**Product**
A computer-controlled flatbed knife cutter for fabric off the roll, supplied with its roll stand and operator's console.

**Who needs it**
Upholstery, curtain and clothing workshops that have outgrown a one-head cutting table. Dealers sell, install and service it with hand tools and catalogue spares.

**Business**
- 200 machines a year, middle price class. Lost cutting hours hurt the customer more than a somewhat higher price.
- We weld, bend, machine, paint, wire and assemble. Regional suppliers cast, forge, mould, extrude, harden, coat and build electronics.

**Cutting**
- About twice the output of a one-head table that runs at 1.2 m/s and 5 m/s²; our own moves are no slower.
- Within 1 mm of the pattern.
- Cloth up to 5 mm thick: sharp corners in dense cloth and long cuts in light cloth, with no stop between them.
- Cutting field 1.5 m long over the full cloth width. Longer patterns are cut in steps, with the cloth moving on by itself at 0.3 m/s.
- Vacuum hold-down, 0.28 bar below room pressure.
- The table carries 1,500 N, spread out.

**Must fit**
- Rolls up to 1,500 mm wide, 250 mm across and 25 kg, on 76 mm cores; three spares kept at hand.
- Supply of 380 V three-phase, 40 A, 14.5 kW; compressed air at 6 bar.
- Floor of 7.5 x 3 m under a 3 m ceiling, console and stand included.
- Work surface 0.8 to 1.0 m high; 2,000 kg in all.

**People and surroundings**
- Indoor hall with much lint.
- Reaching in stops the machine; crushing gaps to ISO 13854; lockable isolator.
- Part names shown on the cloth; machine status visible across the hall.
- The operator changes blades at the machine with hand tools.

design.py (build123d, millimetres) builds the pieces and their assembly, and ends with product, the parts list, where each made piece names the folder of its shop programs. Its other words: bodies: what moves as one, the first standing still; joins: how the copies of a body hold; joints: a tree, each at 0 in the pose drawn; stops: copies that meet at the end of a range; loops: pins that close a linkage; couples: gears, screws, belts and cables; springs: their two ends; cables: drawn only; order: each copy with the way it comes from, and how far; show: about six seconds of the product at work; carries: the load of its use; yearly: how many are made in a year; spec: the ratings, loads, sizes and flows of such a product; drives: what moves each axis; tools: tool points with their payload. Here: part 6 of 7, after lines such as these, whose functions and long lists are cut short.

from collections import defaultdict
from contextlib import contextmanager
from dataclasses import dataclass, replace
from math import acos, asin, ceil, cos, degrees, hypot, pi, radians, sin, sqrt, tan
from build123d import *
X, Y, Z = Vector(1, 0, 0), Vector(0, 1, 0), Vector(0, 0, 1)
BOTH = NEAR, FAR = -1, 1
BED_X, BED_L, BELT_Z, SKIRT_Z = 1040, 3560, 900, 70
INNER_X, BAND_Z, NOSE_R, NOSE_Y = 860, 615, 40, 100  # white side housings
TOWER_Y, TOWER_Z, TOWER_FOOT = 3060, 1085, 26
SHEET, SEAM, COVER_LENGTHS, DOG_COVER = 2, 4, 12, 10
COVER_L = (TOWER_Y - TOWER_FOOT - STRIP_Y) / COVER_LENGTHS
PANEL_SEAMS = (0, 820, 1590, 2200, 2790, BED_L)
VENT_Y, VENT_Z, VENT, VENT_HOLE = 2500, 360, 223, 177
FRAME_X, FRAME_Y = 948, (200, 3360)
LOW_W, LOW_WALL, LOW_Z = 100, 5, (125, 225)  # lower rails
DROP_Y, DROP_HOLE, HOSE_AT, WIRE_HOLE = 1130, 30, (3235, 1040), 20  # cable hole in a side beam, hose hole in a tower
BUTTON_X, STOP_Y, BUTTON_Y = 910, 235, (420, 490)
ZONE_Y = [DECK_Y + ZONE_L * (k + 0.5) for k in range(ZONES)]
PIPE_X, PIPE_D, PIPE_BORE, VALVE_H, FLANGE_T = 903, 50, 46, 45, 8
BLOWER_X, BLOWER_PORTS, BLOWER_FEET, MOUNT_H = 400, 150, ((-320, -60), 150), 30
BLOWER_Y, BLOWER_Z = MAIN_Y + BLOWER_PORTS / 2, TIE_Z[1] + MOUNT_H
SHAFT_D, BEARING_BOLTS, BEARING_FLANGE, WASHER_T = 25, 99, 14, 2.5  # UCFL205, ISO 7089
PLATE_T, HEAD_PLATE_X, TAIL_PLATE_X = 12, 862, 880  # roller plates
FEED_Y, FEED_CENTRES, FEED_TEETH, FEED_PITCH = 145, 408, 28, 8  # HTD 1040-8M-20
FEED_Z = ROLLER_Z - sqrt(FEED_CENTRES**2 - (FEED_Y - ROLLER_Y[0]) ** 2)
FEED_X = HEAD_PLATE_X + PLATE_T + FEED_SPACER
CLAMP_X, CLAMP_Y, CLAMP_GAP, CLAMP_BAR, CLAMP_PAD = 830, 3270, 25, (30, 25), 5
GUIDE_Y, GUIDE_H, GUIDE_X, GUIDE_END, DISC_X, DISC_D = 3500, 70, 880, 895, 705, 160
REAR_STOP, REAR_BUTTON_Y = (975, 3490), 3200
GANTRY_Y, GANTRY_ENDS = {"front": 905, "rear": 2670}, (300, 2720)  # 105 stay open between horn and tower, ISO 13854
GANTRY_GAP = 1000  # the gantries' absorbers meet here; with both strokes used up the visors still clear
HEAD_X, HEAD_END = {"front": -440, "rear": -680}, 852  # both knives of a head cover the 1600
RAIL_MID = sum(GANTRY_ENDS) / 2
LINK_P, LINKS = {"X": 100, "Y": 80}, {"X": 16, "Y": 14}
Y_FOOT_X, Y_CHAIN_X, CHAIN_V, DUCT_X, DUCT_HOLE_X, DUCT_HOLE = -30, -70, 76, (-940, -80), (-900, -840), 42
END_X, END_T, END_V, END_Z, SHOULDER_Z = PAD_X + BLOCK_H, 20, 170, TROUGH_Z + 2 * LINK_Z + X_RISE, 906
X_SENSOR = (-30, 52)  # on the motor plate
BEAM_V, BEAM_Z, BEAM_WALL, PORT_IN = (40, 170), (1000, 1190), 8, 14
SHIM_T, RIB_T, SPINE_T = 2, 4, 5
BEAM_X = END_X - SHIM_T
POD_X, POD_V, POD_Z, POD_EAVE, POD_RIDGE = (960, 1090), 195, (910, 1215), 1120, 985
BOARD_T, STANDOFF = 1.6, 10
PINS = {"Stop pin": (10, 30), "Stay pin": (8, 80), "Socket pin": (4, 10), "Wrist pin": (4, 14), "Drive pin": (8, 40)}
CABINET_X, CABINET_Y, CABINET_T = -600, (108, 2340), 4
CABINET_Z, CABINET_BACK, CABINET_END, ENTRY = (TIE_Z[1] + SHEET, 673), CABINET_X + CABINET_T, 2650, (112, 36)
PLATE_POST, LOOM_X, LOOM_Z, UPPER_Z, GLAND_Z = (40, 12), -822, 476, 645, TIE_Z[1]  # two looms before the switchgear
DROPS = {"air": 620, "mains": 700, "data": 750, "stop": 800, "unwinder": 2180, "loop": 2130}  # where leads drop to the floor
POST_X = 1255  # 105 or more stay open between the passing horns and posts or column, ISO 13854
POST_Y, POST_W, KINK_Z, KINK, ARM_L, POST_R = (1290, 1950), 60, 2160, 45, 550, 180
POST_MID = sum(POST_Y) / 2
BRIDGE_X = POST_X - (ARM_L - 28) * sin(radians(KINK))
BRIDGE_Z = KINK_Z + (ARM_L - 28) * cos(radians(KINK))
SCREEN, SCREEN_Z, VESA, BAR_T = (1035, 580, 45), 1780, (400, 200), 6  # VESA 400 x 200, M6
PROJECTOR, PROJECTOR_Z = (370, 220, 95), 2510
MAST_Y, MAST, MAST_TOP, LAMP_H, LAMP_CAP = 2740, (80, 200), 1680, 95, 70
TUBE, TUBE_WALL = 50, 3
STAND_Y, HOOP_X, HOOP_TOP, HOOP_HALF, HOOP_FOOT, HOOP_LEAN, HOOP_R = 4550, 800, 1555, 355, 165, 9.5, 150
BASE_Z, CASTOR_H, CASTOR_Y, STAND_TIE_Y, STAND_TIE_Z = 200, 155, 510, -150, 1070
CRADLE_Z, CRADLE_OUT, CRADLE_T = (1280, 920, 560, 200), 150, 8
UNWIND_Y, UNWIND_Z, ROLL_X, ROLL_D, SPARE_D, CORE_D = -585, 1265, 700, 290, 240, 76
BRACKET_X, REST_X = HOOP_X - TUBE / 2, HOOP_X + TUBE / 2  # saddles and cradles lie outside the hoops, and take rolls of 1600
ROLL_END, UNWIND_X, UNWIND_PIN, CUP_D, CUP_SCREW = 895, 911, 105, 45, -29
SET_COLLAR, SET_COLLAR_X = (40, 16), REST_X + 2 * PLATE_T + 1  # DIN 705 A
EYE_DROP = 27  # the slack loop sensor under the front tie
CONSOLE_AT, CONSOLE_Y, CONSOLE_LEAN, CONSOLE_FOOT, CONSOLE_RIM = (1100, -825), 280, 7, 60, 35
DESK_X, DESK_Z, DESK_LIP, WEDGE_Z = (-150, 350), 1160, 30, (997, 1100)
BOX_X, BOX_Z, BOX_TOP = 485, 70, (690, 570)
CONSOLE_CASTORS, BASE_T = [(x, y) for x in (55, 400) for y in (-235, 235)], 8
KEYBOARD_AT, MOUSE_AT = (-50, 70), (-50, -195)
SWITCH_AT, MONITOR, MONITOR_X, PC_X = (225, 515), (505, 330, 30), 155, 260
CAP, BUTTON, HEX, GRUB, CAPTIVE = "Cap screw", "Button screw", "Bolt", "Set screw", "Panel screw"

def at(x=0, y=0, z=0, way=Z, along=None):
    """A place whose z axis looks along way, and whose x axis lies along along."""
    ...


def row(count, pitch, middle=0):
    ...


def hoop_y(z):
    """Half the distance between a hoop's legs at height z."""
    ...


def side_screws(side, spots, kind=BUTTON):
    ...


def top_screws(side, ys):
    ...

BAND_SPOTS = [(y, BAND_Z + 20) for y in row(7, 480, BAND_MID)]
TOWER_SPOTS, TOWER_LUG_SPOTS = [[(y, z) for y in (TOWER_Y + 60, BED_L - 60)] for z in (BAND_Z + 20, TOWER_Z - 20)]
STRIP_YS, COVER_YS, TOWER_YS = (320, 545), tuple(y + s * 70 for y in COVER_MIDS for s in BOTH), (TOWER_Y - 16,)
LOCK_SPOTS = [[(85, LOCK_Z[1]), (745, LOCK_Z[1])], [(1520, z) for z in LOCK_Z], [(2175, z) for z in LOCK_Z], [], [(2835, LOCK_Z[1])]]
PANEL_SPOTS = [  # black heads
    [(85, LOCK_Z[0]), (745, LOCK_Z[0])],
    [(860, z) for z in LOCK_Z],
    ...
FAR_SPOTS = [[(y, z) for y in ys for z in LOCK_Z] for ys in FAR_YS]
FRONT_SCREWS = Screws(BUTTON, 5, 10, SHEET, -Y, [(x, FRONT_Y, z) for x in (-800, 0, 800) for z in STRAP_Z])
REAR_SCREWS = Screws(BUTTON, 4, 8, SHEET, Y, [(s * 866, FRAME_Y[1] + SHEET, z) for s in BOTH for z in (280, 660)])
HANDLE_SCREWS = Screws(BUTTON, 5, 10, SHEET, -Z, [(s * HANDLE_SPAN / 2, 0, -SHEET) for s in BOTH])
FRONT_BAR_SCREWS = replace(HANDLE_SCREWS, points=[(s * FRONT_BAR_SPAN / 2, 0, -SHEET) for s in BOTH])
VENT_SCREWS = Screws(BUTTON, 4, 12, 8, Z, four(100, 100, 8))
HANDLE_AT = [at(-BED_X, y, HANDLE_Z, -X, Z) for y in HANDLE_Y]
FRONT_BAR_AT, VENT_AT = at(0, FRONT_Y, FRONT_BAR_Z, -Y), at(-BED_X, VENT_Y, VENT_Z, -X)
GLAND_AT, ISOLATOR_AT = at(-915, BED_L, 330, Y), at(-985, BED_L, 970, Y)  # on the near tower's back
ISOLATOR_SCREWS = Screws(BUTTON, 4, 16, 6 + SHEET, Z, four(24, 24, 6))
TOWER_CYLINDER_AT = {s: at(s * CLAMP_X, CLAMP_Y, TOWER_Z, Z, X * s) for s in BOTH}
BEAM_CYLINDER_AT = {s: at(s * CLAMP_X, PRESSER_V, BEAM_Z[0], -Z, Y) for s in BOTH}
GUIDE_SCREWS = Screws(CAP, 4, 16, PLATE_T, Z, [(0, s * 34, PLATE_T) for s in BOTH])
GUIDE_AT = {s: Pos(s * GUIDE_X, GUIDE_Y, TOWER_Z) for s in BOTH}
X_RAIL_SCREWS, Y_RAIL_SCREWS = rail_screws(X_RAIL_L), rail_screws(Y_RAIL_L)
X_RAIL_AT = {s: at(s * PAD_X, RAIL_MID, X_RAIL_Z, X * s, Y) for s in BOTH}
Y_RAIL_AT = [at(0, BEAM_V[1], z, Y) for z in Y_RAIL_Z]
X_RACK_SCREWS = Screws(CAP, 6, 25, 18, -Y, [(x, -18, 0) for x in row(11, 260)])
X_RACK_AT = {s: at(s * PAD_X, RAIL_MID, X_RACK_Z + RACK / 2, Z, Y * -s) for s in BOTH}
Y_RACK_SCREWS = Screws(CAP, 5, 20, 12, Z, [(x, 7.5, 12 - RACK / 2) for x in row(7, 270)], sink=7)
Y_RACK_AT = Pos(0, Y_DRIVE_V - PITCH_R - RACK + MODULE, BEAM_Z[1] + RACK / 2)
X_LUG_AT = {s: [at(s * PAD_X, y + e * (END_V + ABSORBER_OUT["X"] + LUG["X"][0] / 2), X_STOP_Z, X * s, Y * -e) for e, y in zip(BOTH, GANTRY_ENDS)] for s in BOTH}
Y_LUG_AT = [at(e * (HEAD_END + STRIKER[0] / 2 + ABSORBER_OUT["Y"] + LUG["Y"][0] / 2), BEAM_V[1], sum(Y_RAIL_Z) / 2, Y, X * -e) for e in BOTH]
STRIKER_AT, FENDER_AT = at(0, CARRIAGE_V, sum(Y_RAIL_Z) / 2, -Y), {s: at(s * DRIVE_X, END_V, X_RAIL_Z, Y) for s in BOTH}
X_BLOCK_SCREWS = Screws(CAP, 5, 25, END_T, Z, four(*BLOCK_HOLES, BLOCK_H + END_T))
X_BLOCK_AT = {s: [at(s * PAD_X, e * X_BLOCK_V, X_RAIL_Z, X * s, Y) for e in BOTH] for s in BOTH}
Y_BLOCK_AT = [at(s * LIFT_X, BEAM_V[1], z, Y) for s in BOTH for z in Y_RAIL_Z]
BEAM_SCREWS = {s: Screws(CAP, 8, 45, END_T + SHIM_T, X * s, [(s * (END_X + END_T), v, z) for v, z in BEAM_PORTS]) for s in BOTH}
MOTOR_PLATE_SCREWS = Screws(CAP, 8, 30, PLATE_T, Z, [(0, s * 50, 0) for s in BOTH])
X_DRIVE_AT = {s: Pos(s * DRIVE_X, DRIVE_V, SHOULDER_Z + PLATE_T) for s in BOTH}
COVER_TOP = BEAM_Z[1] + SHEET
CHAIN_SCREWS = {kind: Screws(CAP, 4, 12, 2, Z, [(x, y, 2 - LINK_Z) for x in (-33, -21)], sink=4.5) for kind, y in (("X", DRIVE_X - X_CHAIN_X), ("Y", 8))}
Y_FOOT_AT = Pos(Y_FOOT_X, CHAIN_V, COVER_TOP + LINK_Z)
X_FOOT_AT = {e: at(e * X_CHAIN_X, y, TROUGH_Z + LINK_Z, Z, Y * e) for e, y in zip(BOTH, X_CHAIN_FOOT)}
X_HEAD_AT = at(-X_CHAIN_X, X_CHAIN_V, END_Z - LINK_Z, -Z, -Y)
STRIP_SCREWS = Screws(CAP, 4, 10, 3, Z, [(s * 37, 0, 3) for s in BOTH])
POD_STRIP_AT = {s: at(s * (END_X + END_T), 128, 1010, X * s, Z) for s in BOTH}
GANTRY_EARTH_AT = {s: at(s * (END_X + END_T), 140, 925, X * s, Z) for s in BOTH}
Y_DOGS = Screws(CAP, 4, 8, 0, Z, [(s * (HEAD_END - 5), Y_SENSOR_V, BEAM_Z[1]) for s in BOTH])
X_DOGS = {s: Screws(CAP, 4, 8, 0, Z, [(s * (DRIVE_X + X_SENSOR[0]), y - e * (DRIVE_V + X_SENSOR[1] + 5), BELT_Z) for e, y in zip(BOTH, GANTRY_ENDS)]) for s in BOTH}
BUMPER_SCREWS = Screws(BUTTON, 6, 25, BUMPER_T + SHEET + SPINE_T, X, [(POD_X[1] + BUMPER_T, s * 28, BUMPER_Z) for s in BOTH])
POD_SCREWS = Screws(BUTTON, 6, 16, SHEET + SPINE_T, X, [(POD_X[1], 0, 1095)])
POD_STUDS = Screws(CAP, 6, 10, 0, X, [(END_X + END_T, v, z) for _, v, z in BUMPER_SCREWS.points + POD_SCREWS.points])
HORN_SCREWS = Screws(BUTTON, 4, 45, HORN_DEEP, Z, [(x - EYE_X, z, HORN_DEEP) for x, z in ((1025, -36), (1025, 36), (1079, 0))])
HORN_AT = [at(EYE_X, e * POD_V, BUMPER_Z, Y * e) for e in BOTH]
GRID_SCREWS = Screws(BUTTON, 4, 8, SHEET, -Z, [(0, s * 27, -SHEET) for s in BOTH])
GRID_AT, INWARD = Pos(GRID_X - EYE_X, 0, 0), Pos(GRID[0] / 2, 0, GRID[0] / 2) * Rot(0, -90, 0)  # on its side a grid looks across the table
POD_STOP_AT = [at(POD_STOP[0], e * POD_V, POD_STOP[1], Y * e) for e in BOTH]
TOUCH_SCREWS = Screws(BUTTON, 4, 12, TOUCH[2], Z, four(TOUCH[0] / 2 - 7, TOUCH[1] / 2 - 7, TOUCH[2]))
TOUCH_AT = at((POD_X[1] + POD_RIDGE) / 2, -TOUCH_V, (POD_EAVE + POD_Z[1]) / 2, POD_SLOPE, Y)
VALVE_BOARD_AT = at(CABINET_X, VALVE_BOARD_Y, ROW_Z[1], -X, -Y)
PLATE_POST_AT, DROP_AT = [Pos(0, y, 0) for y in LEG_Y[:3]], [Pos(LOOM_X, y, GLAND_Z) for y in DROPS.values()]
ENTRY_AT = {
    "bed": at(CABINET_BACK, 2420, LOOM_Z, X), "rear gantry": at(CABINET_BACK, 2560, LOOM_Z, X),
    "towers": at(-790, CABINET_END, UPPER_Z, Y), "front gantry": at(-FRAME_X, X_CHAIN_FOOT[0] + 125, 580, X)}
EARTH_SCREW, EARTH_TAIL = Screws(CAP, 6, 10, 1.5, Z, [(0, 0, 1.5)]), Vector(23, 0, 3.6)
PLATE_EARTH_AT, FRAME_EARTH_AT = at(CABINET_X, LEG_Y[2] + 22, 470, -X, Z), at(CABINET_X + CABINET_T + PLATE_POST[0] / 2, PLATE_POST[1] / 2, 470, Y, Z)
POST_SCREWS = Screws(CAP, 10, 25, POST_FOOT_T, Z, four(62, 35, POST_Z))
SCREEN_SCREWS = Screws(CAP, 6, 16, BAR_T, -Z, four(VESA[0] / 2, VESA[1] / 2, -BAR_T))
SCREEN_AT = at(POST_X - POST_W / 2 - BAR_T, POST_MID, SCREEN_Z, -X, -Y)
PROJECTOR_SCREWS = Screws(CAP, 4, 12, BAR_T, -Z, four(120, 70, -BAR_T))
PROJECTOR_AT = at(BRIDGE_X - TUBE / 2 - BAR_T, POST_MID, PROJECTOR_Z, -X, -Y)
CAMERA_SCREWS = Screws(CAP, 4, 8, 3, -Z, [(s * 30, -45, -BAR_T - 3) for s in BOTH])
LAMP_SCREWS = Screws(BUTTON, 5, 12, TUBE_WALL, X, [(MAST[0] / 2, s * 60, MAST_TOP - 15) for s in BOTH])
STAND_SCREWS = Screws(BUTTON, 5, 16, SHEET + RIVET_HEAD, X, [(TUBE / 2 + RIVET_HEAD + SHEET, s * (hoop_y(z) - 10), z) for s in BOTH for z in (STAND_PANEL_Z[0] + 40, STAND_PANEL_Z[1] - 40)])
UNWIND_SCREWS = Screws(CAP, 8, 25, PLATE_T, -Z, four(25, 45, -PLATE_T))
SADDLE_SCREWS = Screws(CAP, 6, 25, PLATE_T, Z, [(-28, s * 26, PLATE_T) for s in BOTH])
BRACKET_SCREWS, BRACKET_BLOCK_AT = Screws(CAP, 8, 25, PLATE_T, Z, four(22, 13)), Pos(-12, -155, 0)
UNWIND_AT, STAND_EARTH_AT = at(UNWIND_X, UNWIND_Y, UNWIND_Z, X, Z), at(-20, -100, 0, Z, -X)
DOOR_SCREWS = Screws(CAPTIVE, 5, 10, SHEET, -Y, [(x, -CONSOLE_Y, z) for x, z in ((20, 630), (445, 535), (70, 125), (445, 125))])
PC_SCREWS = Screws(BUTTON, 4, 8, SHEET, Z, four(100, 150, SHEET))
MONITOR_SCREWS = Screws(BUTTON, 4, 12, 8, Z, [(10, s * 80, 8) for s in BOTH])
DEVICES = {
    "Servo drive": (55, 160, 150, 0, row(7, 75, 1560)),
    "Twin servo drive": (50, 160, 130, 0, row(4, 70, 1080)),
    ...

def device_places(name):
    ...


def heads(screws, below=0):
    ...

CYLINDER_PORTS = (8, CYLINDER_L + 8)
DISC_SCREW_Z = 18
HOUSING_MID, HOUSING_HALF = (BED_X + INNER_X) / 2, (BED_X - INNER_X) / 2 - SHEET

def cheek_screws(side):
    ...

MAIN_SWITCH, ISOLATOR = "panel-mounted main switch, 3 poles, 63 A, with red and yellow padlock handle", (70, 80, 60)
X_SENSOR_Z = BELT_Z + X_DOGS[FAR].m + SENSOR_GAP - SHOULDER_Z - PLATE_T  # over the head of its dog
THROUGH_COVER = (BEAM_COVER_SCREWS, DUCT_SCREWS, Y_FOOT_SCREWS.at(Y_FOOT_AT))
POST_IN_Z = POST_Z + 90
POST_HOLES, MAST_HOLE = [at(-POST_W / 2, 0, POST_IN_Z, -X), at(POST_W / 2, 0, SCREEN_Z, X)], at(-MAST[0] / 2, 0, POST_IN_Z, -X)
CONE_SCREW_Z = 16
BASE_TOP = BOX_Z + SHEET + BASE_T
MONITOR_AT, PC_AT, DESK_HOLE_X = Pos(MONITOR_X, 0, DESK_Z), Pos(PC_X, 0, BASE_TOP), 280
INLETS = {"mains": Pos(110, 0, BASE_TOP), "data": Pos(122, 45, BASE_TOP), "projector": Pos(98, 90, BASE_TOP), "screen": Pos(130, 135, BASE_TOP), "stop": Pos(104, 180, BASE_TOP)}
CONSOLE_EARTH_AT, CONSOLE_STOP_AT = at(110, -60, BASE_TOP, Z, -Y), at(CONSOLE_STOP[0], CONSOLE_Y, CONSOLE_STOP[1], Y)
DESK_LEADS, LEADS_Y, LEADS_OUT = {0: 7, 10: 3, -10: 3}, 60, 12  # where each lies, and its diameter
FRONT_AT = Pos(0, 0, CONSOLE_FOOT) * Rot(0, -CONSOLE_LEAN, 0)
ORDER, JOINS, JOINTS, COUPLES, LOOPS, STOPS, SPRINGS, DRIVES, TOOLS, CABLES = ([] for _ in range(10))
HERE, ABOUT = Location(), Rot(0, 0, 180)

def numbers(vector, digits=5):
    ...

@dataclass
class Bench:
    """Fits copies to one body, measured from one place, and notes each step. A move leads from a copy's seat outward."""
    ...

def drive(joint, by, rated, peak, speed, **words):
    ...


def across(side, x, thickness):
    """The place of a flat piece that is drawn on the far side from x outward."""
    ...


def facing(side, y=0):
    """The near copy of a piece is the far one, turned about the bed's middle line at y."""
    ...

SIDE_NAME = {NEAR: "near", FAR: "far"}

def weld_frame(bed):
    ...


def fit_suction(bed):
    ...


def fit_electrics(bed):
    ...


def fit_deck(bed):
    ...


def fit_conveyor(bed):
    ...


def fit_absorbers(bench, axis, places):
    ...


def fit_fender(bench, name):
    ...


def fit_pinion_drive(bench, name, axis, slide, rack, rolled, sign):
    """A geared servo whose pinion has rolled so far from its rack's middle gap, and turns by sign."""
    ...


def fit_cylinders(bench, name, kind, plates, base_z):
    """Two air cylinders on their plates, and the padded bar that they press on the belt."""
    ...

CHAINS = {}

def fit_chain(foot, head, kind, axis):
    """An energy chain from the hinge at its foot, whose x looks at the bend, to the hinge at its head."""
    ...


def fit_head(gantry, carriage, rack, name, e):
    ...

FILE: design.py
def fit_pod(pod, name, side, end):
    """The eight grids fence both heads in: across the table outside each gantry, and along both edges between them."""
    control = side == NEAR
    pod.put("Pod standoff", heads(POD_STUDS), X * 50)
    with pod.group(f"{name} pod", X * 200) as aside:
        shell = aside.sheet("Control pod shell", TOUCH_SCREWS.at(TOUCH_AT)) if control else aside.put("Pod shell")
        aside.put("Pod spine", HERE, -X * 160, weld=shell)
        for e, place, button in zip(BOTH, HORN_AT, POD_STOP_AT):
            outer, horn = e * side == end, aside.at(place)
            stop = end < 0 and not outer
            cheek = aside.sheet("Button cheek" if stop else "Pod cheek", HORN_SCREWS.at(place), Pos(0, 0 if e > 0 else SHEET - 2 * POD_V, 0), Y * 20 * e, weld=shell)
            horn.put("Sheet grommet", HERE, Z * 10, snap=cheek)
            horn.put("Grid sender" if e > 0 else "Grid receiver", GRID_AT * INWARD if outer else GRID_AT, Z * 20)
            horn.screw(GRID_SCREWS.at(GRID_AT))
            horn.put("Cross horn" if outer else "Sensor horn", HERE, Z * 120)
            horn.screw(HORN_SCREWS)
            if stop:
                fit_control(aside, "Stop button", button)
        if control:
            aside.at(TOUCH_AT).put("Touch panel", HERE, Z * 50)
            aside.screw(TOUCH_SCREWS.at(TOUCH_AT))
    pod.screw(POD_SCREWS)
    pod.put("Bumper strip", HERE, X * 30)
    pod.screw(BUMPER_SCREWS)


def fit_gantry(bed, name, e, racks):
    """The gantry that homes toward end e of the bed; the rear one is the front one turned about."""
    y, x = GANTRY_Y[name], -e * HEAD_X[name]
    (home, away), (_, other) = GANTRY_ENDS[::-e], list(GANTRY_Y)[::-e]
    span = sorted((home - y, away + e * GANTRY_GAP - y))
    slide = bed.at(Pos(0, y, 0)).joint(f"{name} X", "slide", Y, span, after={f"{other} X": away - GANTRY_Y[other]})
    gantry, plates, fenders = slide.at(facing(-e)), {}, {}
    carriage = gantry.at(Pos(x, 0, 0)).joint(f"{name} Y", "slide", X * -e, [s * HEAD_END - HEAD_X[name] for s in BOTH])
    for s in BOTH:
        for place in X_BLOCK_AT[s][::-1]:
            gantry.put("X block", place, -Y * 1100)
        with gantry.group(f"{name} {SIDE_NAME[-e * s]} end plate", X * 100 * s) as aside:
            plates[-e * s] = aside.put("End plate", across(s, END_X, END_T))
            aside.put("Terminal strip", POD_STRIP_AT[s], X * 40 * s)
            aside.screw(STRIP_SCREWS.at(POD_STRIP_AT[s]))
            aside.earth(GANTRY_EARTH_AT[s])
            if s == NEAR:
                aside.put("Wide chain head", X_HEAD_AT, -Z * 30)
                aside.screw(CHAIN_SCREWS["X"].at(X_HEAD_AT))
        gantry.screw(X_BLOCK_SCREWS.at(*X_BLOCK_AT[s]))
        fenders[-e * s] = fit_fender(gantry.at(FENDER_AT[s]), f"{name} {SIDE_NAME[-e * s]}")
    with gantry.group(f"{name} beam", Z * 300) as aside:
        aside.put("Beam")
        for s in BOTH:
            aside.put("Beam shim", across(s, BEAM_X, SHIM_T), X * 20 * s)
        aside.put("Y rail", Y_RAIL_AT, Y * 30)
        rack = aside.put("Y rack", Y_RACK_AT, Z * 30)
        aside.screw(Y_RAIL_SCREWS.at(*Y_RAIL_AT), Y_RACK_SCREWS.at(Y_RACK_AT), Y_DOGS)
        for pair in (Y_BLOCK_AT[:2], Y_BLOCK_AT[2:]):
            aside.on(carriage.body).at(Pos(x, 0, 0)).put("Y block", pair, X * (1100 - x))
        absorbers = fit_absorbers(aside, "Y", Y_LUG_AT)
        if e > 0:
            fit_cylinders(aside, "feed bar", "Feed", BEAM_CYLINDER_AT, BEAM_Z[0])
    gantry.screw(*BEAM_SCREWS.values())
    for s in BOTH:
        side, mount = -e * s, gantry.at(X_DRIVE_AT[s])
        with mount.group(f"{name} {SIDE_NAME[side]} drive", X * 100 * s) as aside:
            aside.put("Motor plate")
            servo = fit_pinion_drive(aside, f"{name} {SIDE_NAME[side]} pinion", "X", slide, racks[side], mount.point()[1] - RAIL_MID, side)
        mount.screw(MOTOR_PLATE_SCREWS)
        mount.put("Proximity sensor", Pos(s * X_SENSOR[0], X_SENSOR[1], X_SENSOR_Z), Z * 60)
        mount.put("Fine nut M8", Pos(s * X_SENSOR[0], X_SENSOR[1], 0), Z * 60)
    drive(slide, servo, 810, 2400, 1500)  # both sides' servos give this together; one is named
    with gantry.group(f"{name} beam cover", -Y * 320) as aside:
        cover = aside.put("Beam cover")
        aside.put("Cover rib", [Pos(rib, 0, 0) for rib in row(4, 480)], Y * 300, weld=cover)
    gantry.put("Cable duct", HERE, Z * 30)
    gantry.put("Chain foot", Y_FOOT_AT, Z * 30)
    gantry.screw(*THROUGH_COVER)
    for hole in DUCT_HOLE_X[::-1]:
        gantry.put("Beam grommet", Pos(hole, CHAIN_V, COVER_TOP + SHEET), Z * 16, -X * 130, snap=cover)
    bed.put("Wide chain foot", X_FOOT_AT[e], Z * 130, X * 100 * e)
    bed.screw(CHAIN_SCREWS["X"].at(X_FOOT_AT[e]))
    fit_chain(bed.at(X_FOOT_AT[e]), gantry.at(X_HEAD_AT), "X", Y)
    striker = fit_head(gantry, carriage, rack, name, e)
    STOPS.extend({"joint": carriage.body, "at": -e * s * HEAD_END - HEAD_X[name], "between": [striker, absorber]} for s, absorber in zip(BOTH, absorbers))
    return plates[FAR], fenders[FAR]


def fit_control(bench, name, place):
    bench.at(place).put(name, HERE, Z * 60)
    bench.at(place).put("Button nut", HERE, -Z * 60)


def fit_rails(bed):
    racks = {}
    for s in BOTH:
        bed.put("X rail", X_RAIL_AT[s], X * 20 * s, Z * 200)
        racks[s] = bed.put("X rack", X_RACK_AT[s], X * 20 * s, Z * 200)
        bed.screw(X_RAIL_SCREWS.at(X_RAIL_AT[s]), X_RACK_SCREWS.at(X_RACK_AT[s]))
    return racks


def fit_strips(bed):
    for s in BOTH:
        over = HERE if s == FAR else Pos(0, 0, 2 * BELT_Z - SHEET) * Rot(0, 180, 0)
        dogs = [replace(X_DOGS[s], points=[point]) for point in X_DOGS[s].points]
        with bed.group(f"{SIDE_NAME[s]} buttons", Z * 80) as aside:
            aside.sheet("Button strip", dogs[0], over)
            fit_control(aside, "Stop button", Pos(s * BUTTON_X, STOP_Y, BELT_Z))
            for y in BUTTON_Y:
                fit_control(aside, "Push button", Pos(s * BUTTON_X, y, BELT_Z))
        bed.put("Plain rail cover", [Pos(0, k * COVER_L, 0) * over for k in range(COVER_LENGTHS) if k != DOG_COVER], Z * 50)
        bed.sheet("Rail cover", dogs[1], over, Z * 50)
        bed.screw(top_screws(s, STRIP_YS + COVER_YS), X_DOGS[s])


def fit_covers(bed):
    with bed.group("front panel", -Y * 200) as aside:
        aside.put("Front panel")
        aside.put("Front bar", FRONT_BAR_AT, -Y * 20)
        aside.screw(FRONT_BAR_SCREWS.at(FRONT_BAR_AT))
    bed.put("Rear panel", HERE, Y * 300)
    bed.screw(FRONT_SCREWS, REAR_SCREWS)
    for s, side in SIDE_NAME.items():
        with bed.group(f"{side} corner", -Y * 200) as aside:
            cover = aside.put("Corner cover", Pos(s * HOUSING_MID, 0, 0))
            aside.put("Corner cheek", across(s, INNER_X, SHEET), X * -20 * s, weld=cover)
        with bed.group(f"{side} tower", Z * 1100) as aside:
            cover = aside.sheet(f"{side.title()} tower cover", GUIDE_SCREWS.at(GUIDE_AT[s]))
            aside.put("Tower lug", [at(s * (BED_X - SHEET), y, z, X * s, Z) for y, z in TOWER_LUG_SPOTS], X * 20 * s, weld=cover)
            cheek = aside.put("Tower cheek", across(s, INNER_X, SHEET), X * -20 * s, weld=cover)
            aside.put("Sheet grommet", at(s * INNER_X, *HOSE_AT, X * -s), X * -20 * s, snap=cheek)
            fit_control(aside, "Stop button", Pos(s * REAR_STOP[0], REAR_STOP[1], TOWER_Z))
            fit_control(aside, "Push button", Pos(s * REAR_STOP[0], REAR_BUTTON_Y, TOWER_Z))
            if s == NEAR:
                aside.put("Mains gland", GLAND_AT, Y * 20)
                aside.put("Gland nut", GLAND_AT, -Y * 30)
                aside.put("Isolator", ISOLATOR_AT, -Y * 30, -X * 150)
                aside.put("Isolator handle", ISOLATOR_AT, Y * 30)
                aside.screw(ISOLATOR_SCREWS.at(ISOLATOR_AT))
        bed.put(f"{side.title()} side cover", HERE, X * 300 * s)
        bed.put("Tower side", across(s, BED_X - SHEET, SHEET), X * 300 * s)
        bed.screw(cheek_screws(s), top_screws(s, TOWER_YS), side_screws(s, BAND_SPOTS + TOWER_SPOTS + TOWER_LUG_SPOTS))
    for k, name in enumerate(("Front side panel", "Control panel door", "Drive panel door", "Fan panel door", "Rear side panel")):
        with bed.group(name.lower(), -X * 200) as aside:
            if PANEL_SEAMS[k] < VENT_Y < PANEL_SEAMS[k + 1]:
                aside.sheet(name, VENT_SCREWS.at(VENT_AT))
                aside.put("Filter fan", VENT_AT, -X * 100)
                aside.screw(VENT_SCREWS.at(VENT_AT))
            else:
                aside.put(name)
            for place in HANDLE_AT:
                if PANEL_SEAMS[k] < place.position.Y < PANEL_SEAMS[k + 1]:
                    aside.put("Door handle", place, -X * 20)
                    aside.screw(HANDLE_SCREWS.at(place))
        bed.screw(side_screws(NEAR, PANEL_SPOTS[k]))
    bed.screw(side_screws(NEAR, sum(LOCK_SPOTS, []), CAPTIVE))
    for name, spots in zip(("Far front panel", "Far rear panel"), FAR_SPOTS):
        bed.put(name, HERE, X * 300)
        bed.screw(side_screws(FAR, spots))


def fit_edge_guide(bed):
    with bed.at(Pos(0, GUIDE_Y, TOWER_Z + GUIDE_H)).group("edge guide", Z * 400) as aside:
        bar = aside.put("Guide bar")
        for s in BOTH:
            guide = aside.at(at(s * DISC_X, way=X * s, along=Y * s))
            guide.put("Guide disc", HERE, Z * 200)
            guide.set_screw(6, 16, Y, SHAFT_D / 2, DISC_SCREW_Z)
            aside.put("Guide stand", Pos(s * GUIDE_X, 0, -GUIDE_H), X * 40 * s)
            guide.set_screw(6, 12, Y, SHAFT_D / 2, GUIDE_X - DISC_X)
            guide.put("Bar plug", Pos(0, 0, GUIDE_END - DISC_X), Z * 20, press=bar)
    bed.screw(GUIDE_SCREWS.at(*GUIDE_AT.values()))


def fit_posts(bed):
    feet = [Pos(POST_X, y, 0) for y in (*POST_Y, MAST_Y)]
    with bed.group("projector frame", X * 700) as aside:
        bridge, posts = aside.put("Projector bridge", Pos(BRIDGE_X, 0, BRIDGE_Z)), []
        for e, place in zip(BOTH, feet):
            posts.append(aside.put("Post", place, Y * 50 * e, weld=bridge))
            aside.put("Post foot", place, -Z * 30, weld=posts[-1])
        aside.put("Screen bar", [SCREEN_AT * Pos(0, s * VESA[1] / 2, 0) for s in BOTH], -X * 500, weld=posts)
        aside.put("Projector plate", PROJECTOR_AT, -X * 100, weld=bridge)
        for place, post in zip(feet, posts):
            for hole in POST_HOLES:
                aside.at(place * hole).put("Tube grommet", HERE, Z * 10, snap=post)
    with bed.at(feet[-1]).group("signal column", X * 300) as aside:
        column = aside.put("Signal column", HERE, Z * 50, weld=aside.put("Post foot"))
        aside.put("Tube grommet", MAST_HOLE, -X * 60, snap=column)
        aside.step([aside.copy("Status lamp"), aside.copy("Lamp cap")], Z * 50)
        aside.screw(LAMP_SCREWS)
    bed.screw(POST_SCREWS.at(*feet))
    screen, projector = bed.at(SCREEN_AT), bed.at(PROJECTOR_AT)
    screen.put("Screen", HERE, Z * 500)
    screen.screw(SCREEN_SCREWS)
    projector.step([projector.copy("Projector"), projector.copy("Projector lens")], Z * 100)
    projector.put("Camera", HERE, -Z * 500)
    projector.screw(PROJECTOR_SCREWS, CAMERA_SCREWS)


def fit_roll(bench, name, **joins):
    bench.put("Roll shaft", **joins)
    bench.put(name, HERE, X * 1600)
    for s in BOTH:
        cone = bench.at(at(s * ROLL_X, way=X * s, along=Y * s))
        cone.put("Core cone", HERE, Z * 230)
        cone.set_screw(6, 12, Y, SHAFT_D / 2, CONE_SCREW_Z)
        collar = cone.at(Pos(0, 0, SET_COLLAR_X - ROLL_X))
        collar.put("Set collar", HERE, Z * 50)
        collar.set_screw(8, 8, Y, SHAFT_D / 2, SET_COLLAR[1] / 2)


TIE_AT = [Pos(0, e * hoop_y(STAND_TIE_Z), STAND_TIE_Z) * Rot(e * HOOP_LEAN, 0, 0) for e in BOTH]
EYE_AT = TIE_AT[0] * at(z=-TUBE / 2 - EYE_DROP, way=-Y)


def build_stand(stand):
    ties = [stand.put("Stand tie", place, Y * 1200) for place in (Pos(0, STAND_TIE_Y, BASE_Z), *TIE_AT)]
    rests, cradles, hoops = [Pos(0, hoop_y(z) + CRADLE_OUT, z) for z in CRADLE_Z], {}, {}
    for s in BOTH:
        side = stand.at(facing(s) * Pos(HOOP_X, 0, 0))
        base = side.put("Hoop base", Pos(0, 0, BASE_Z), X * 300, weld=ties[0])
        hoops[s] = side.put("Hoop", HERE, X * 300, weld=[base, *ties[1:]])
        side.put("Castor pad", [Pos(0, e * CASTOR_Y, 0) for e in BOTH], -Z * 30, weld=base)
        cradles[s] = stand.put("Cradle", [Pos(s * (REST_X + CRADLE_T / 2), 0, 0) * place for place in rests], Y * 400, weld=hoops[s])
    face, eye = stand.at(UNWIND_AT), stand.at(EYE_AT)
    arms = {s: stand.put("Saddle arm", across(s, REST_X, PLATE_T) * at(REST_X + PLATE_T, UNWIND_Y, UNWIND_Z, X, Z), X * 100 * s, weld=hoops[s]) for s in BOTH}
    face.put("Bracket block", BRACKET_BLOCK_AT, Z * 50, weld=arms[FAR])
    eye.put("Sensor tab", HERE, Z * 250, weld=ties[1])
    for s in BOTH:
        side = stand.at(facing(s) * Pos(HOOP_X, 0, 0))
        side.put("Stand castor", [at(0, e * CASTOR_Y, CASTOR_H, Z, Y * -s) for e in BOTH], -Z * 30)
        side.put("Rivet nut", heads(STAND_SCREWS, STAND_SCREWS.grip), X * 30, crimp=hoops[s])  # upset behind the wall
        side.put("Stand panel", HERE, X * 300)
        side.screw(STAND_SCREWS)
    eye.put("Light barrier", HERE, Z * 50)
    eye.put("Barrier nut", Pos(0, 0, SHEET - BAR_T), -Z * 50)
    for s in BOTH:
        rest = stand.at(at(s * (REST_X + PLATE_T), UNWIND_Y, UNWIND_Z, X * s, Z))
        rest.put("Saddle", HERE, Z * 100)
        rest.screw(SADDLE_SCREWS)
    unwinder = face.joint("unwinder", "hinge", Z)
    with face.group("unwinder", Z * 100) as aside:
        aside.put("Unwinder bracket")
        motor = aside.step([aside.copy("Unwinder motor"), aside.on(unwinder.body).copy("Unwinder output")], Z * 100)
        aside.screw(UNWIND_SCREWS)
        aside.earth(STAND_EARTH_AT)
        cup = aside.on(unwinder.body).put("Drive cup", HERE, -Z * 200)
        aside.on(unwinder.body).put("Drive pin", at(-PINS["Drive pin"][1] / 2, 0, UNWIND_PIN, X), X * 100, press=cup)
    face.screw(BRACKET_SCREWS.at(BRACKET_BLOCK_AT))
    with stand.on(unwinder.body).at(Pos(0, UNWIND_Y, UNWIND_Z)).group("front roll", Z * 500) as aside:
        fit_roll(aside, "Fabric roll")
    unwinder.set_screw(8, 10, Y, SHAFT_D / 2, CUP_SCREW)
    drive(unwinder, motor, 24, 48, 280)
    for k, place in enumerate(rests[:3]):
        with stand.at(place).group(f"spare roll {k + 1}", Z * 40, Y * 500) as aside:
            fit_roll(aside, "Spare roll", rests=[cradles[s][k] for s in BOTH])

def build_console(console):
    front = console.put("Console front", FRONT_AT, -Y * 100)
    side = console.put("Console side", Pos(0, 2 * CONSOLE_Y - SHEET, 0), X * 300, weld=front)
    wrap = console.put("Console wrap", HERE, X * 600, weld=side)
    console.put("Console base", HERE, -Y * 600, weld=wrap)
    console.put("Console tie", heads(DOOR_SCREWS), -Y * 600, weld=side)
    cheeks = console.put("Desk side", [Pos(0, s * (CONSOLE_Y - SHEET / 2), 0) for s in BOTH], X * 600, weld=front)
    floor = console.put("Desk floor", HERE, X * 600, weld=cheeks)
    desk = console.sheet("Desk top", MONITOR_SCREWS.at(MONITOR_AT), HERE, Z * 50, weld=[floor, *cheeks])
    console.put("Desk grommet", Pos(DESK_HOLE_X, 0, DESK_Z), Z * 20, snap=desk)
    console.put("Cord grip", [FRONT_AT * Pos(SHEET, LEADS_Y, z) for z in (440, 850)], X * 60, -Y * 400, glue=front)
    console.put("Console castor", [Pos(x, y, BOX_Z) for x, y in CONSOLE_CASTORS], -Z * 20)
    console.put("Lead gland", list(INLETS.values()), Z * 20)
    console.earth(CONSOLE_EARTH_AT)
    fit_control(console, "Stop button", CONSOLE_STOP_AT)
    console.put("Computer", PC_AT, -Y * 500)
    console.screw(PC_SCREWS.at(PC_AT))
    with console.group("console door", -Y * 80) as aside:
        aside.put("Console door")
        fit_control(aside, "Console switch", at(SWITCH_AT[0], -CONSOLE_Y, SWITCH_AT[1], -Y))
    console.put("Monitor", MONITOR_AT, Z * 30)
    console.screw(DOOR_SCREWS, MONITOR_SCREWS.at(MONITOR_AT))
    console.put("Keyboard", Pos(*KEYBOARD_AT, DESK_Z), Z * 30, rests=desk)
    console.put("Mouse", Pos(*MOUSE_AT, DESK_Z), Z * 30, rests=desk)


def build_machine(bed):
    weld_frame(bed)
    fit_suction(bed)
    fit_electrics(bed)
    racks = fit_rails(bed)
    fit_deck(bed)
    fit_conveyor(bed)
    fit_strips(bed)
    plates, fenders = zip(*[fit_gantry(bed, name, e, racks) for e, name in zip(BOTH, GANTRY_Y)])
    absorbers = {s: fit_absorbers(bed, "X", X_LUG_AT[s]) for s in BOTH}
    for e, (name, y), plate, absorber in zip(BOTH, GANTRY_Y.items(), plates, absorbers[FAR]):
        home, away = GANTRY_ENDS[::-e]
        STOPS.append({"joint": f"{name} X", "at": home - y, "between": [plate, absorber]})
        STOPS.append({"joint": f"{name} X", "at": away + e * GANTRY_GAP - y, "between": list(fenders)[::-e]})
    fit_covers(bed)
    for e, (name, y) in zip(BOTH, GANTRY_Y.items()):
        for s, side in SIDE_NAME.items():
            fit_pod(bed.on(f"{name} X").at(Pos(0, y, 0) * facing(s)), f"{name} {side}", s, e)
    fit_cylinders(bed, "clamp bar", "Clamp", TOWER_CYLINDER_AT, TOWER_Z + PLATE_T)
    fit_edge_guide(bed)
    fit_posts(bed)


# Stand and console stand free on braked castors, and are listed with the frame as what doesn't move
BED = Bench("frame", HERE, ORDER)
STAND, CONSOLE = BED.at(Pos(0, STAND_Y, 0)), BED.at(Pos(*CONSOLE_AT, 0))
build_machine(BED)
build_stand(STAND)
build_console(CONSOLE)


# ---------------------------------------------------------------- cables and hoses

POWER, SERVO, SIGNAL, AIR, EARTH = "black rubber", "#d9701a rubber", "grey rubber", "#3f7fd0 plastic", "#8fb522 rubber"
UNDER_Z, BEHIND_X, LAYER, MAINS_D = 40, CABINET_BACK + 100, 4.75, 20  # under the skirt, behind the switchgear, two layers in a chain, 5 x 10 mm2
TAKEN = defaultdict(float)
VALVE_PLUGS = [(x, 33) for x in row(4, 17, -39) + row(4, 17, 39)]  # on the valve board
VALVE_SUPPLY, VALVE_CONTROL = (-55, -33), (35, -33)
HEAD_PLUGS, HEAD_TRUNK = [(21, y) for y in row(6, 10.5)], (-21, 0)  # on the head board


def lay(d, finish, *legs):
    """A cable through corners (body, point, heading or None), bent at three diameters or more."""
    knots, through = [], []
    for leg in legs:
        knots += leg[1:] if knots and (leg[0][1] - knots[-1][1]).length < 2 * d else leg
    for k, (body, p, heading) in enumerate(knots):
        back, ahead = p - knots[max(k - 1, 0)][1], knots[min(k + 1, len(knots) - 1)][1] - p
        if heading or not 0 < k < len(knots) - 1:
            through.append([body, numbers(p, 1), numbers((heading or back + ahead).normalized(), 3)])
            continue
        room = min(back.length / (1 if k == 1 else 2), ahead.length / (1 if k == len(knots) - 2 else 2)) - 0.5
        reach = min(max(3.3 * d * tan(radians(back.get_angle(ahead) / 2)), d), room)
        through += [[body, numbers(p + way * reach * s, 1), numbers(way, 3)] for s, way in zip(BOTH, (back.normalized(), ahead.normalized()))]
    CABLES.append({"d": d, "finish": finish, "through": through})


def in_chain(axis, lane, height=0):
    links, kind, *_ = CHAINS[axis]
    return [(link.body, Vector(link.point(LINK_P[kind] / 2, lane, height)), Vector(link.way(X))) for link in links]


def terminal(name, k=0, end=1, aside=0, level=LOOM_Z):
    """From the upper (end 1) or lower plug of a device on the electrical plate to the loom."""
    _, h, depth, *_ = DEVICES[name]
    plug = (device_places(name)[k] * Pos(aside, end * (h / 2 - 16), depth)).position
    return BED.via(plug, (LOOM_X, plug.Y, plug.Z), *([(LOOM_X, plug.Y, level)] if level else []))


def board_plug(spot, level=LOOM_Z):
    plug = (VALVE_BOARD_AT * Pos(*spot, STANDOFF + BOARD_T)).position
    return BED.via(plug, (LOOM_X, plug.Y, plug.Z), (LOOM_X, plug.Y, level))


def to_earth(bench, place, run=20):
    return bench.via(*[(place * Pos(EARTH_TAIL + X * out)).position for out in (run, 0)])


def leave(entry, d):
    """From the loom out through the next free place of a cable entry."""
    lane = TAKEN[entry] + d / 2 + 5 - ENTRY[0] / 2
    TAKEN[entry] += d + 0.5
    return BED.via(*[(ENTRY_AT[entry] * Pos(lane, 0, out - CABINET_BACK)).position for out in (LOOM_X, BEHIND_X)])


def wire_cabinet():
    x, y, z = GLAND_AT.position
    supply, switched = [ISOLATOR_AT.position + Vector(s * 18, -SHEET - ISOLATOR[2] / 2, -ISOLATOR[1] / 2) for s in BOTH]
    lay(MAINS_D, POWER, BED.via((x + 500, y + 150, MAINS_D / 2), (x, y + 150, MAINS_D / 2), (x, y + 150, z), (x, y - 85, z), (x, y - 85, 590), supply - Z * 170, supply))
    way = BED.via((switched.X, TOWER_Y, UPPER_Z), (switched.X, switched.Y, UPPER_Z), switched)
    lay(MAINS_D, POWER, terminal("Mains filter", level=UPPER_Z), leave("towers", MAINS_D), way)
    on_plate, on_frame = to_earth(BED, PLATE_EARTH_AT), to_earth(BED, PLATE_POST_AT[2] * FRAME_EARTH_AT)
    before_plate = BED.via((LOOM_X, on_plate[0][1].Y, on_plate[0][1].Z))
    lay(6, EARTH, terminal("Mains filter", aside=-24, level=None), before_plate, on_plate)
    lay(6, EARTH, on_plate[::-1], before_plate, leave("bed", 6), BED.via((BEHIND_X, on_frame[0][1].Y, on_frame[0][1].Z)), on_frame)
    drives = [(name, k) for name in ("Tool driver", "Twin servo drive", "Servo drive") for k in range(len(DEVICES[name][4]))]
    phases = (drives[6::-1], drives[7:10], drives[10:])
    feeds = [
        (MAINS_D, ("Mains filter", 0, -1, 15), ("Breaker bank", 0, 1, -60)),
        (14, ("Breaker bank", 0, 1, -30), ("Blower inverter", 0, -1, 45)), (14, ("Breaker bank", 0, 1), ("Contactor", 1, 1, -10)),
        (14, ("Contactor", 0, 1, 10), ("Distribution block",)), (9, ("Distribution block", 0, -1, -27), ("Unwinder inverter",)),
        *[(9, ("Distribution block", 0, -1, 27 - 18 * k), (*phase[0], 1)) for k, phase in enumerate(phases)],
        (6, ("Breaker bank", 0, -1, 50), ("Power supply", 0, -1, -25)), (5, ("Power supply", 0, -1), ("Safety relay", 0, -1)),
        (4, ("Power supply", 0, -1, 12), ("Motion controller", 0, -1, -110)), (4, ("Safety relay", 0, -1, 5), ("Motion controller", 0, -1, -95)),
        (4, ("Safety relay", 0, -1, 10), ("Dump valve", 0, -1, 18)), (4, ("Safety relay", 0, -1, 15), (*drives[0], -1, 6))]
    for d, source, load in feeds:
        lay(d, POWER, terminal(*source), terminal(*load)[::-1])
    links = [
        (14, ("Contactor", 1, -1, -14), ("Contactor", 0, -1, 14)),
        (3, ("Safety relay",), ("Contactor", 0, 1, -12)), (3, ("Safety relay", 0, 1, 4), ("Contactor", 1, 1, 12))]
    for d, source, load in links:
        lay(d, POWER, terminal(*source, level=None), terminal(*load, level=None)[::-1])
    for phase in phases:
        for a, b in zip(phase, phase[1:]):
            lay(9, POWER, terminal(*a, level=None), terminal(*b, level=None)[::-1])
    bus = drives + [("Unwinder inverter", 0), ("Blower inverter", 0)]
    for a, b in zip(bus, bus[1:]):
        for aside in (6, 12):  # quick stop with safe torque off, and EtherCAT
            lay(4, SIGNAL, terminal(*a, -1, -aside, None), terminal(*b, -1, aside, None)[::-1])
    lay(4, SIGNAL, terminal("Motion controller", 0, -1, 110), terminal(*bus[0], -1, 12)[::-1])
    lay(4, POWER, terminal("Safety relay", 0, -1, -15), board_plug(VALVE_SUPPLY)[::-1])
    lay(5, SIGNAL, terminal("Motion controller", 0, -1, -80), board_plug(VALVE_CONTROL)[::-1])
    lay(4, POWER, terminal("Power supply", 0, -1, 32), BED.via((LOOM_X, VENT_Y, LOOM_Z), (LOOM_X, VENT_Y, VENT_Z), (65 - BED_X, VENT_Y, VENT_Z)))


def to_floor(lead, d, x):
    """From the loom down through the lead's gland, and along the floor to x."""
    y = DROPS[lead]
    return BED.via((LOOM_X, y, LOOM_Z), (LOOM_X, y, d / 2), (x, y, d / 2))


def into_post(y, wall, z):
    """From beside the far skirt into a post's foot."""
    x = BED_X + 28
    return BED.via((x, y - 130, z), (x, y - 130, POST_IN_Z), (x, y, POST_IN_Z), (POST_X + wall, y, POST_IN_Z))


def up_post(y, wall, d):
    return leave("bed", d) + BED.via((BEHIND_X, y - 130, LOOM_Z), (BEHIND_X, y - 130, UNDER_Z)) + into_post(y, wall, UNDER_Z)


def to_projector(y, socket):
    """Out of a post's open tip."""
    kink, end = Vector(POST_X - 10, y, KINK_Z), (PROJECTOR_AT * Pos(*socket)).position
    tip = kink + Vector(-sin(radians(KINK)), 0, cos(radians(KINK))) * (ARM_L + 35)
    down = [(tip.X - 30, y, end.Z)] if end.Z < BRIDGE_Z else []
    return BED.via(kink, tip, *down, (end.X, y + (end.Y - y) / 3, end.Z), end)


def to_screen(y):
    socket = y + (POST_MID - y) * 0.3
    return BED.via((POST_X, y, SCREEN_Z), (POST_X + 60, y, SCREEN_Z), (POST_X + 60, socket, SCREEN_Z), (SCREEN_AT.position.X, socket, SCREEN_Z))


def wire_bed():
    x = BLOWER_X - 250
    lay(14, POWER, terminal("Blower inverter", 0, -1, -45), leave("bed", 14), BED.via((x, 2400, LOOM_Z), (x, 2400, 650), (x, BLOWER_Y - 65, 650)))
    lay(9, SERVO, terminal("Servo drive", 0, -1), leave("bed", 9), BED.via((BEHIND_X, FEED_Y, LOOM_Z), (BEHIND_X, FEED_Y, 300), (FEED_X - 144, FEED_Y, 300), (FEED_X - 144, FEED_Y, FEED_Z - 42)))
    for k, (spot, y) in enumerate(zip(VALVE_PLUGS[5::-1], ZONE_Y)):
        out, x, z = leave("bed", 4), 700 + 5 * k, LOW_Z[1] + 34
        lane = out[0][1].Y
        lay(4, SIGNAL, board_plug(spot), out, BED.via((BEHIND_X, lane, z), (x, lane, z), (x, y, z), (PIPE_X - 150, y, z)))
    for s, spot in zip(BOTH, VALVE_PLUGS[6:]):
        lay(4, SIGNAL, board_plug(spot, UPPER_Z), terminal("Air valve block", 0, 1, s * 20, UPPER_Z)[::-1])
    lay(8, AIR, BED.via((CABINET_X, BED_L - 60, 4)), to_floor("air", 8, CABINET_X)[::-1], terminal("Dump valve", 0, -1)[::-1])
    lay(8, AIR, terminal("Dump valve", level=None), terminal("Air valve block", aside=34, level=None)[::-1])
    for s in BOTH:  # the stop buttons and the reset buttons next to them go to the safety relay, the others to the controller
        for k, y in enumerate((STOP_Y, *BUTTON_Y)):
            x, drop, z = s * (PIPE_X - 6), DROP_Y + 5 * (k - 1), UPPER_Z if s == NEAR else LOOM_Z
            home = terminal("Motion controller", 0, 1, 110 + 4 * s, z) if k > 1 else terminal("Safety relay", 0, 1, s * (8 + 4 * k), z)
            out = BED.via((LOOM_X, drop, z)) if s == NEAR else leave("bed", 4) + BED.via((BEHIND_X, drop, z))
            lay(4, SIGNAL, home, out, BED.via((x, drop, z), (x, drop, 862), (x - s * 17, drop - 60, 862), (x - s * 17, y, 862), (s * (BUTTON_X - 10.5), y, 862)))
        for y, home in ((REAR_STOP[1], ("Safety relay", 0, 1, 16 * s)), (REAR_BUTTON_Y, ("Motion controller", 0, 1, 75 + 4 * s))):
            out, x, turn = leave("towers", 4), s * REAR_STOP[0], REAR_BUTTON_Y - 50
            lay(4, SIGNAL, terminal(*home, UPPER_Z), out, BED.via((out[0][1].X, turn, UPPER_Z + 20), (x, turn, UPPER_Z + 20), (x, y, UPPER_Z + 20), (x, y, TOWER_Z - 47)))
        for e, port in zip(BOTH, CYLINDER_PORTS):
            out, y, z = leave("towers", 4), HOSE_AT[0] - 3 * e, TOWER_Z + PLATE_T + port
            way = [(out[0][1].X, y, UPPER_Z + 30), (s * 960, y, UPPER_Z + 30), (s * 960, y, HOSE_AT[1]), (s * CLAMP_X, y, HOSE_AT[1]), (s * CLAMP_X, y, z), (s * CLAMP_X, CLAMP_Y - 10, z)]
            lay(4, AIR, terminal("Air valve block", 0, -1, 15 + 6 * e, UPPER_Z), out, BED.via(*way))
    front, rear = POST_Y
    lay(6, SIGNAL, terminal("Motion controller", 0, -1, 60), up_post(front, -10, 6), to_projector(front, (22, -45, -30)))  # the camera
    lay(6, POWER, terminal("Breaker bank", 0, -1, 62), up_post(rear - 3.5, -10, 6), to_projector(rear - 3.5, (-PROJECTOR[0] / 2, 70, 30)))
    lay(7, POWER, terminal("Breaker bank", 0, -1, 70), up_post(rear + 3.5, 0, 7), to_screen(rear + 3.5))
    lay(5, SIGNAL, terminal("Motion controller", 0, -1, 50), up_post(MAST_Y, 0, 5), BED.via((POST_X, MAST_Y, MAST_TOP - 30)))


def wire_stand_and_console():
    x, y, z = UNWIND_X + 130, UNWIND_Y - 50, UNWIND_Z - 210
    lay(8, POWER, terminal("Unwinder inverter", 0, -1), to_floor("unwinder", 8, 650), BED.via((650, BED_L, 4)), STAND.via((x, y, 4), (x, y, z)))
    on_stand = to_earth(STAND, UNWIND_AT * STAND_EARTH_AT, 127)
    lay(4, EARTH, STAND.via((x, y + 40, z + 40), (x, y + 150, z + 40)), on_stand)
    tail, behind = [(EYE_AT * Pos(0, 0, -out)).position for out in (34, 60)]
    way = [(680, behind.Y - 200, 2.5), (BRACKET_X - 10, behind.Y - 200, 2.5), (BRACKET_X - 10, behind.Y, behind.Z), behind, tail]
    lay(5, SIGNAL, terminal("Unwinder inverter", 0, -1, -24), to_floor("loop", 5, 680), STAND.via(*way))

    def into_console(lead, d, z):
        x, y, _ = INLETS[lead].position
        return CONSOLE.via((x, CONSOLE_Y + 40, d / 2), (x, y, d / 2), (x, y, z))

    def from_cabinet(lead, d, lane):
        return to_floor(lead, d, lane) + BED.via((lane, 0, d / 2))

    def to_computer(lead):
        y = INLETS[lead].position.Y
        return into_console(lead, 5, top + 30) + CONSOLE.via((PC_X - 40, y, top + 30), (PC_X - 40, y, top))

    switch, top = Vector(SWITCH_AT[0], 47 - CONSOLE_Y, SWITCH_AT[1]), BASE_TOP + 350
    lay(7, POWER, terminal("Breaker bank", 0, -1, 38), from_cabinet("mains", 7, FRAME_X), into_console("mains", 7, switch.Z), CONSOLE.via((switch.X - 5, 0, switch.Z), switch - X * 5))
    lay(7, POWER, CONSOLE.via(switch + X * 5, (switch.X + 5, -120, switch.Z), (switch.X + 5, -120, top)))
    x, y, _ = (CONSOLE_EARTH_AT * Pos(EARTH_TAIL + X * 100)).position
    lay(4, EARTH, CONSOLE.via(switch - Z * 7, (switch.X, y, switch.Z - 7), (x, y, switch.Z - 7)), to_earth(CONSOLE, CONSOLE_EARTH_AT, 100))
    lay(5, SIGNAL, terminal("Motion controller", 0, -1, 95), from_cabinet("data", 5, FRAME_X + 12), to_computer("data"))
    tail = (CONSOLE_STOP_AT * Pos(0, 0, -47)).position
    lay(5, SIGNAL, terminal("Safety relay", 0, 1, -4), from_cabinet("stop", 5, FRAME_X + 24), into_console("stop", 5, tail.Z), CONSOLE.via(tail))
    y = POST_Y[0]
    lay(5, SIGNAL, to_computer("projector")[::-1], into_post(y - 4.5, -10, 2.5), to_projector(y - 4.5, (PROJECTOR[0] / 2, 70, 30)))
    lay(5, SIGNAL, to_computer("screen")[::-1], into_post(y + 4.5, 0, 2.5), to_screen(y + 4.5))
    loads = [[(DESK_HOLE_X, 0, DESK_Z + 60), (MONITOR_X + 37, 0, DESK_Z + 60)]]
    for y, (x, _), reach in ((10, KEYBOARD_AT, 65), (-10, MOUSE_AT, 55)):
        loads.append([(DESK_HOLE_X, y, DESK_Z + 5), (DESK_HOLE_X, 19.5 * y, DESK_Z + 5), (x + reach, 19.5 * y, DESK_Z + 5)])
    for (y, d), way in zip(DESK_LEADS.items(), loads):  # up inside the front panel's rim
        low, high = [(FRONT_AT * Pos(SHEET + LEADS_OUT, LEADS_Y + y, z)).position for z in (410, 1060)]
        lay(d, POWER, CONSOLE.via((PC_X, low.Y, top), (PC_X, low.Y, low.Z), low, high, (DESK_HOLE_X, y, high.Z), *way))
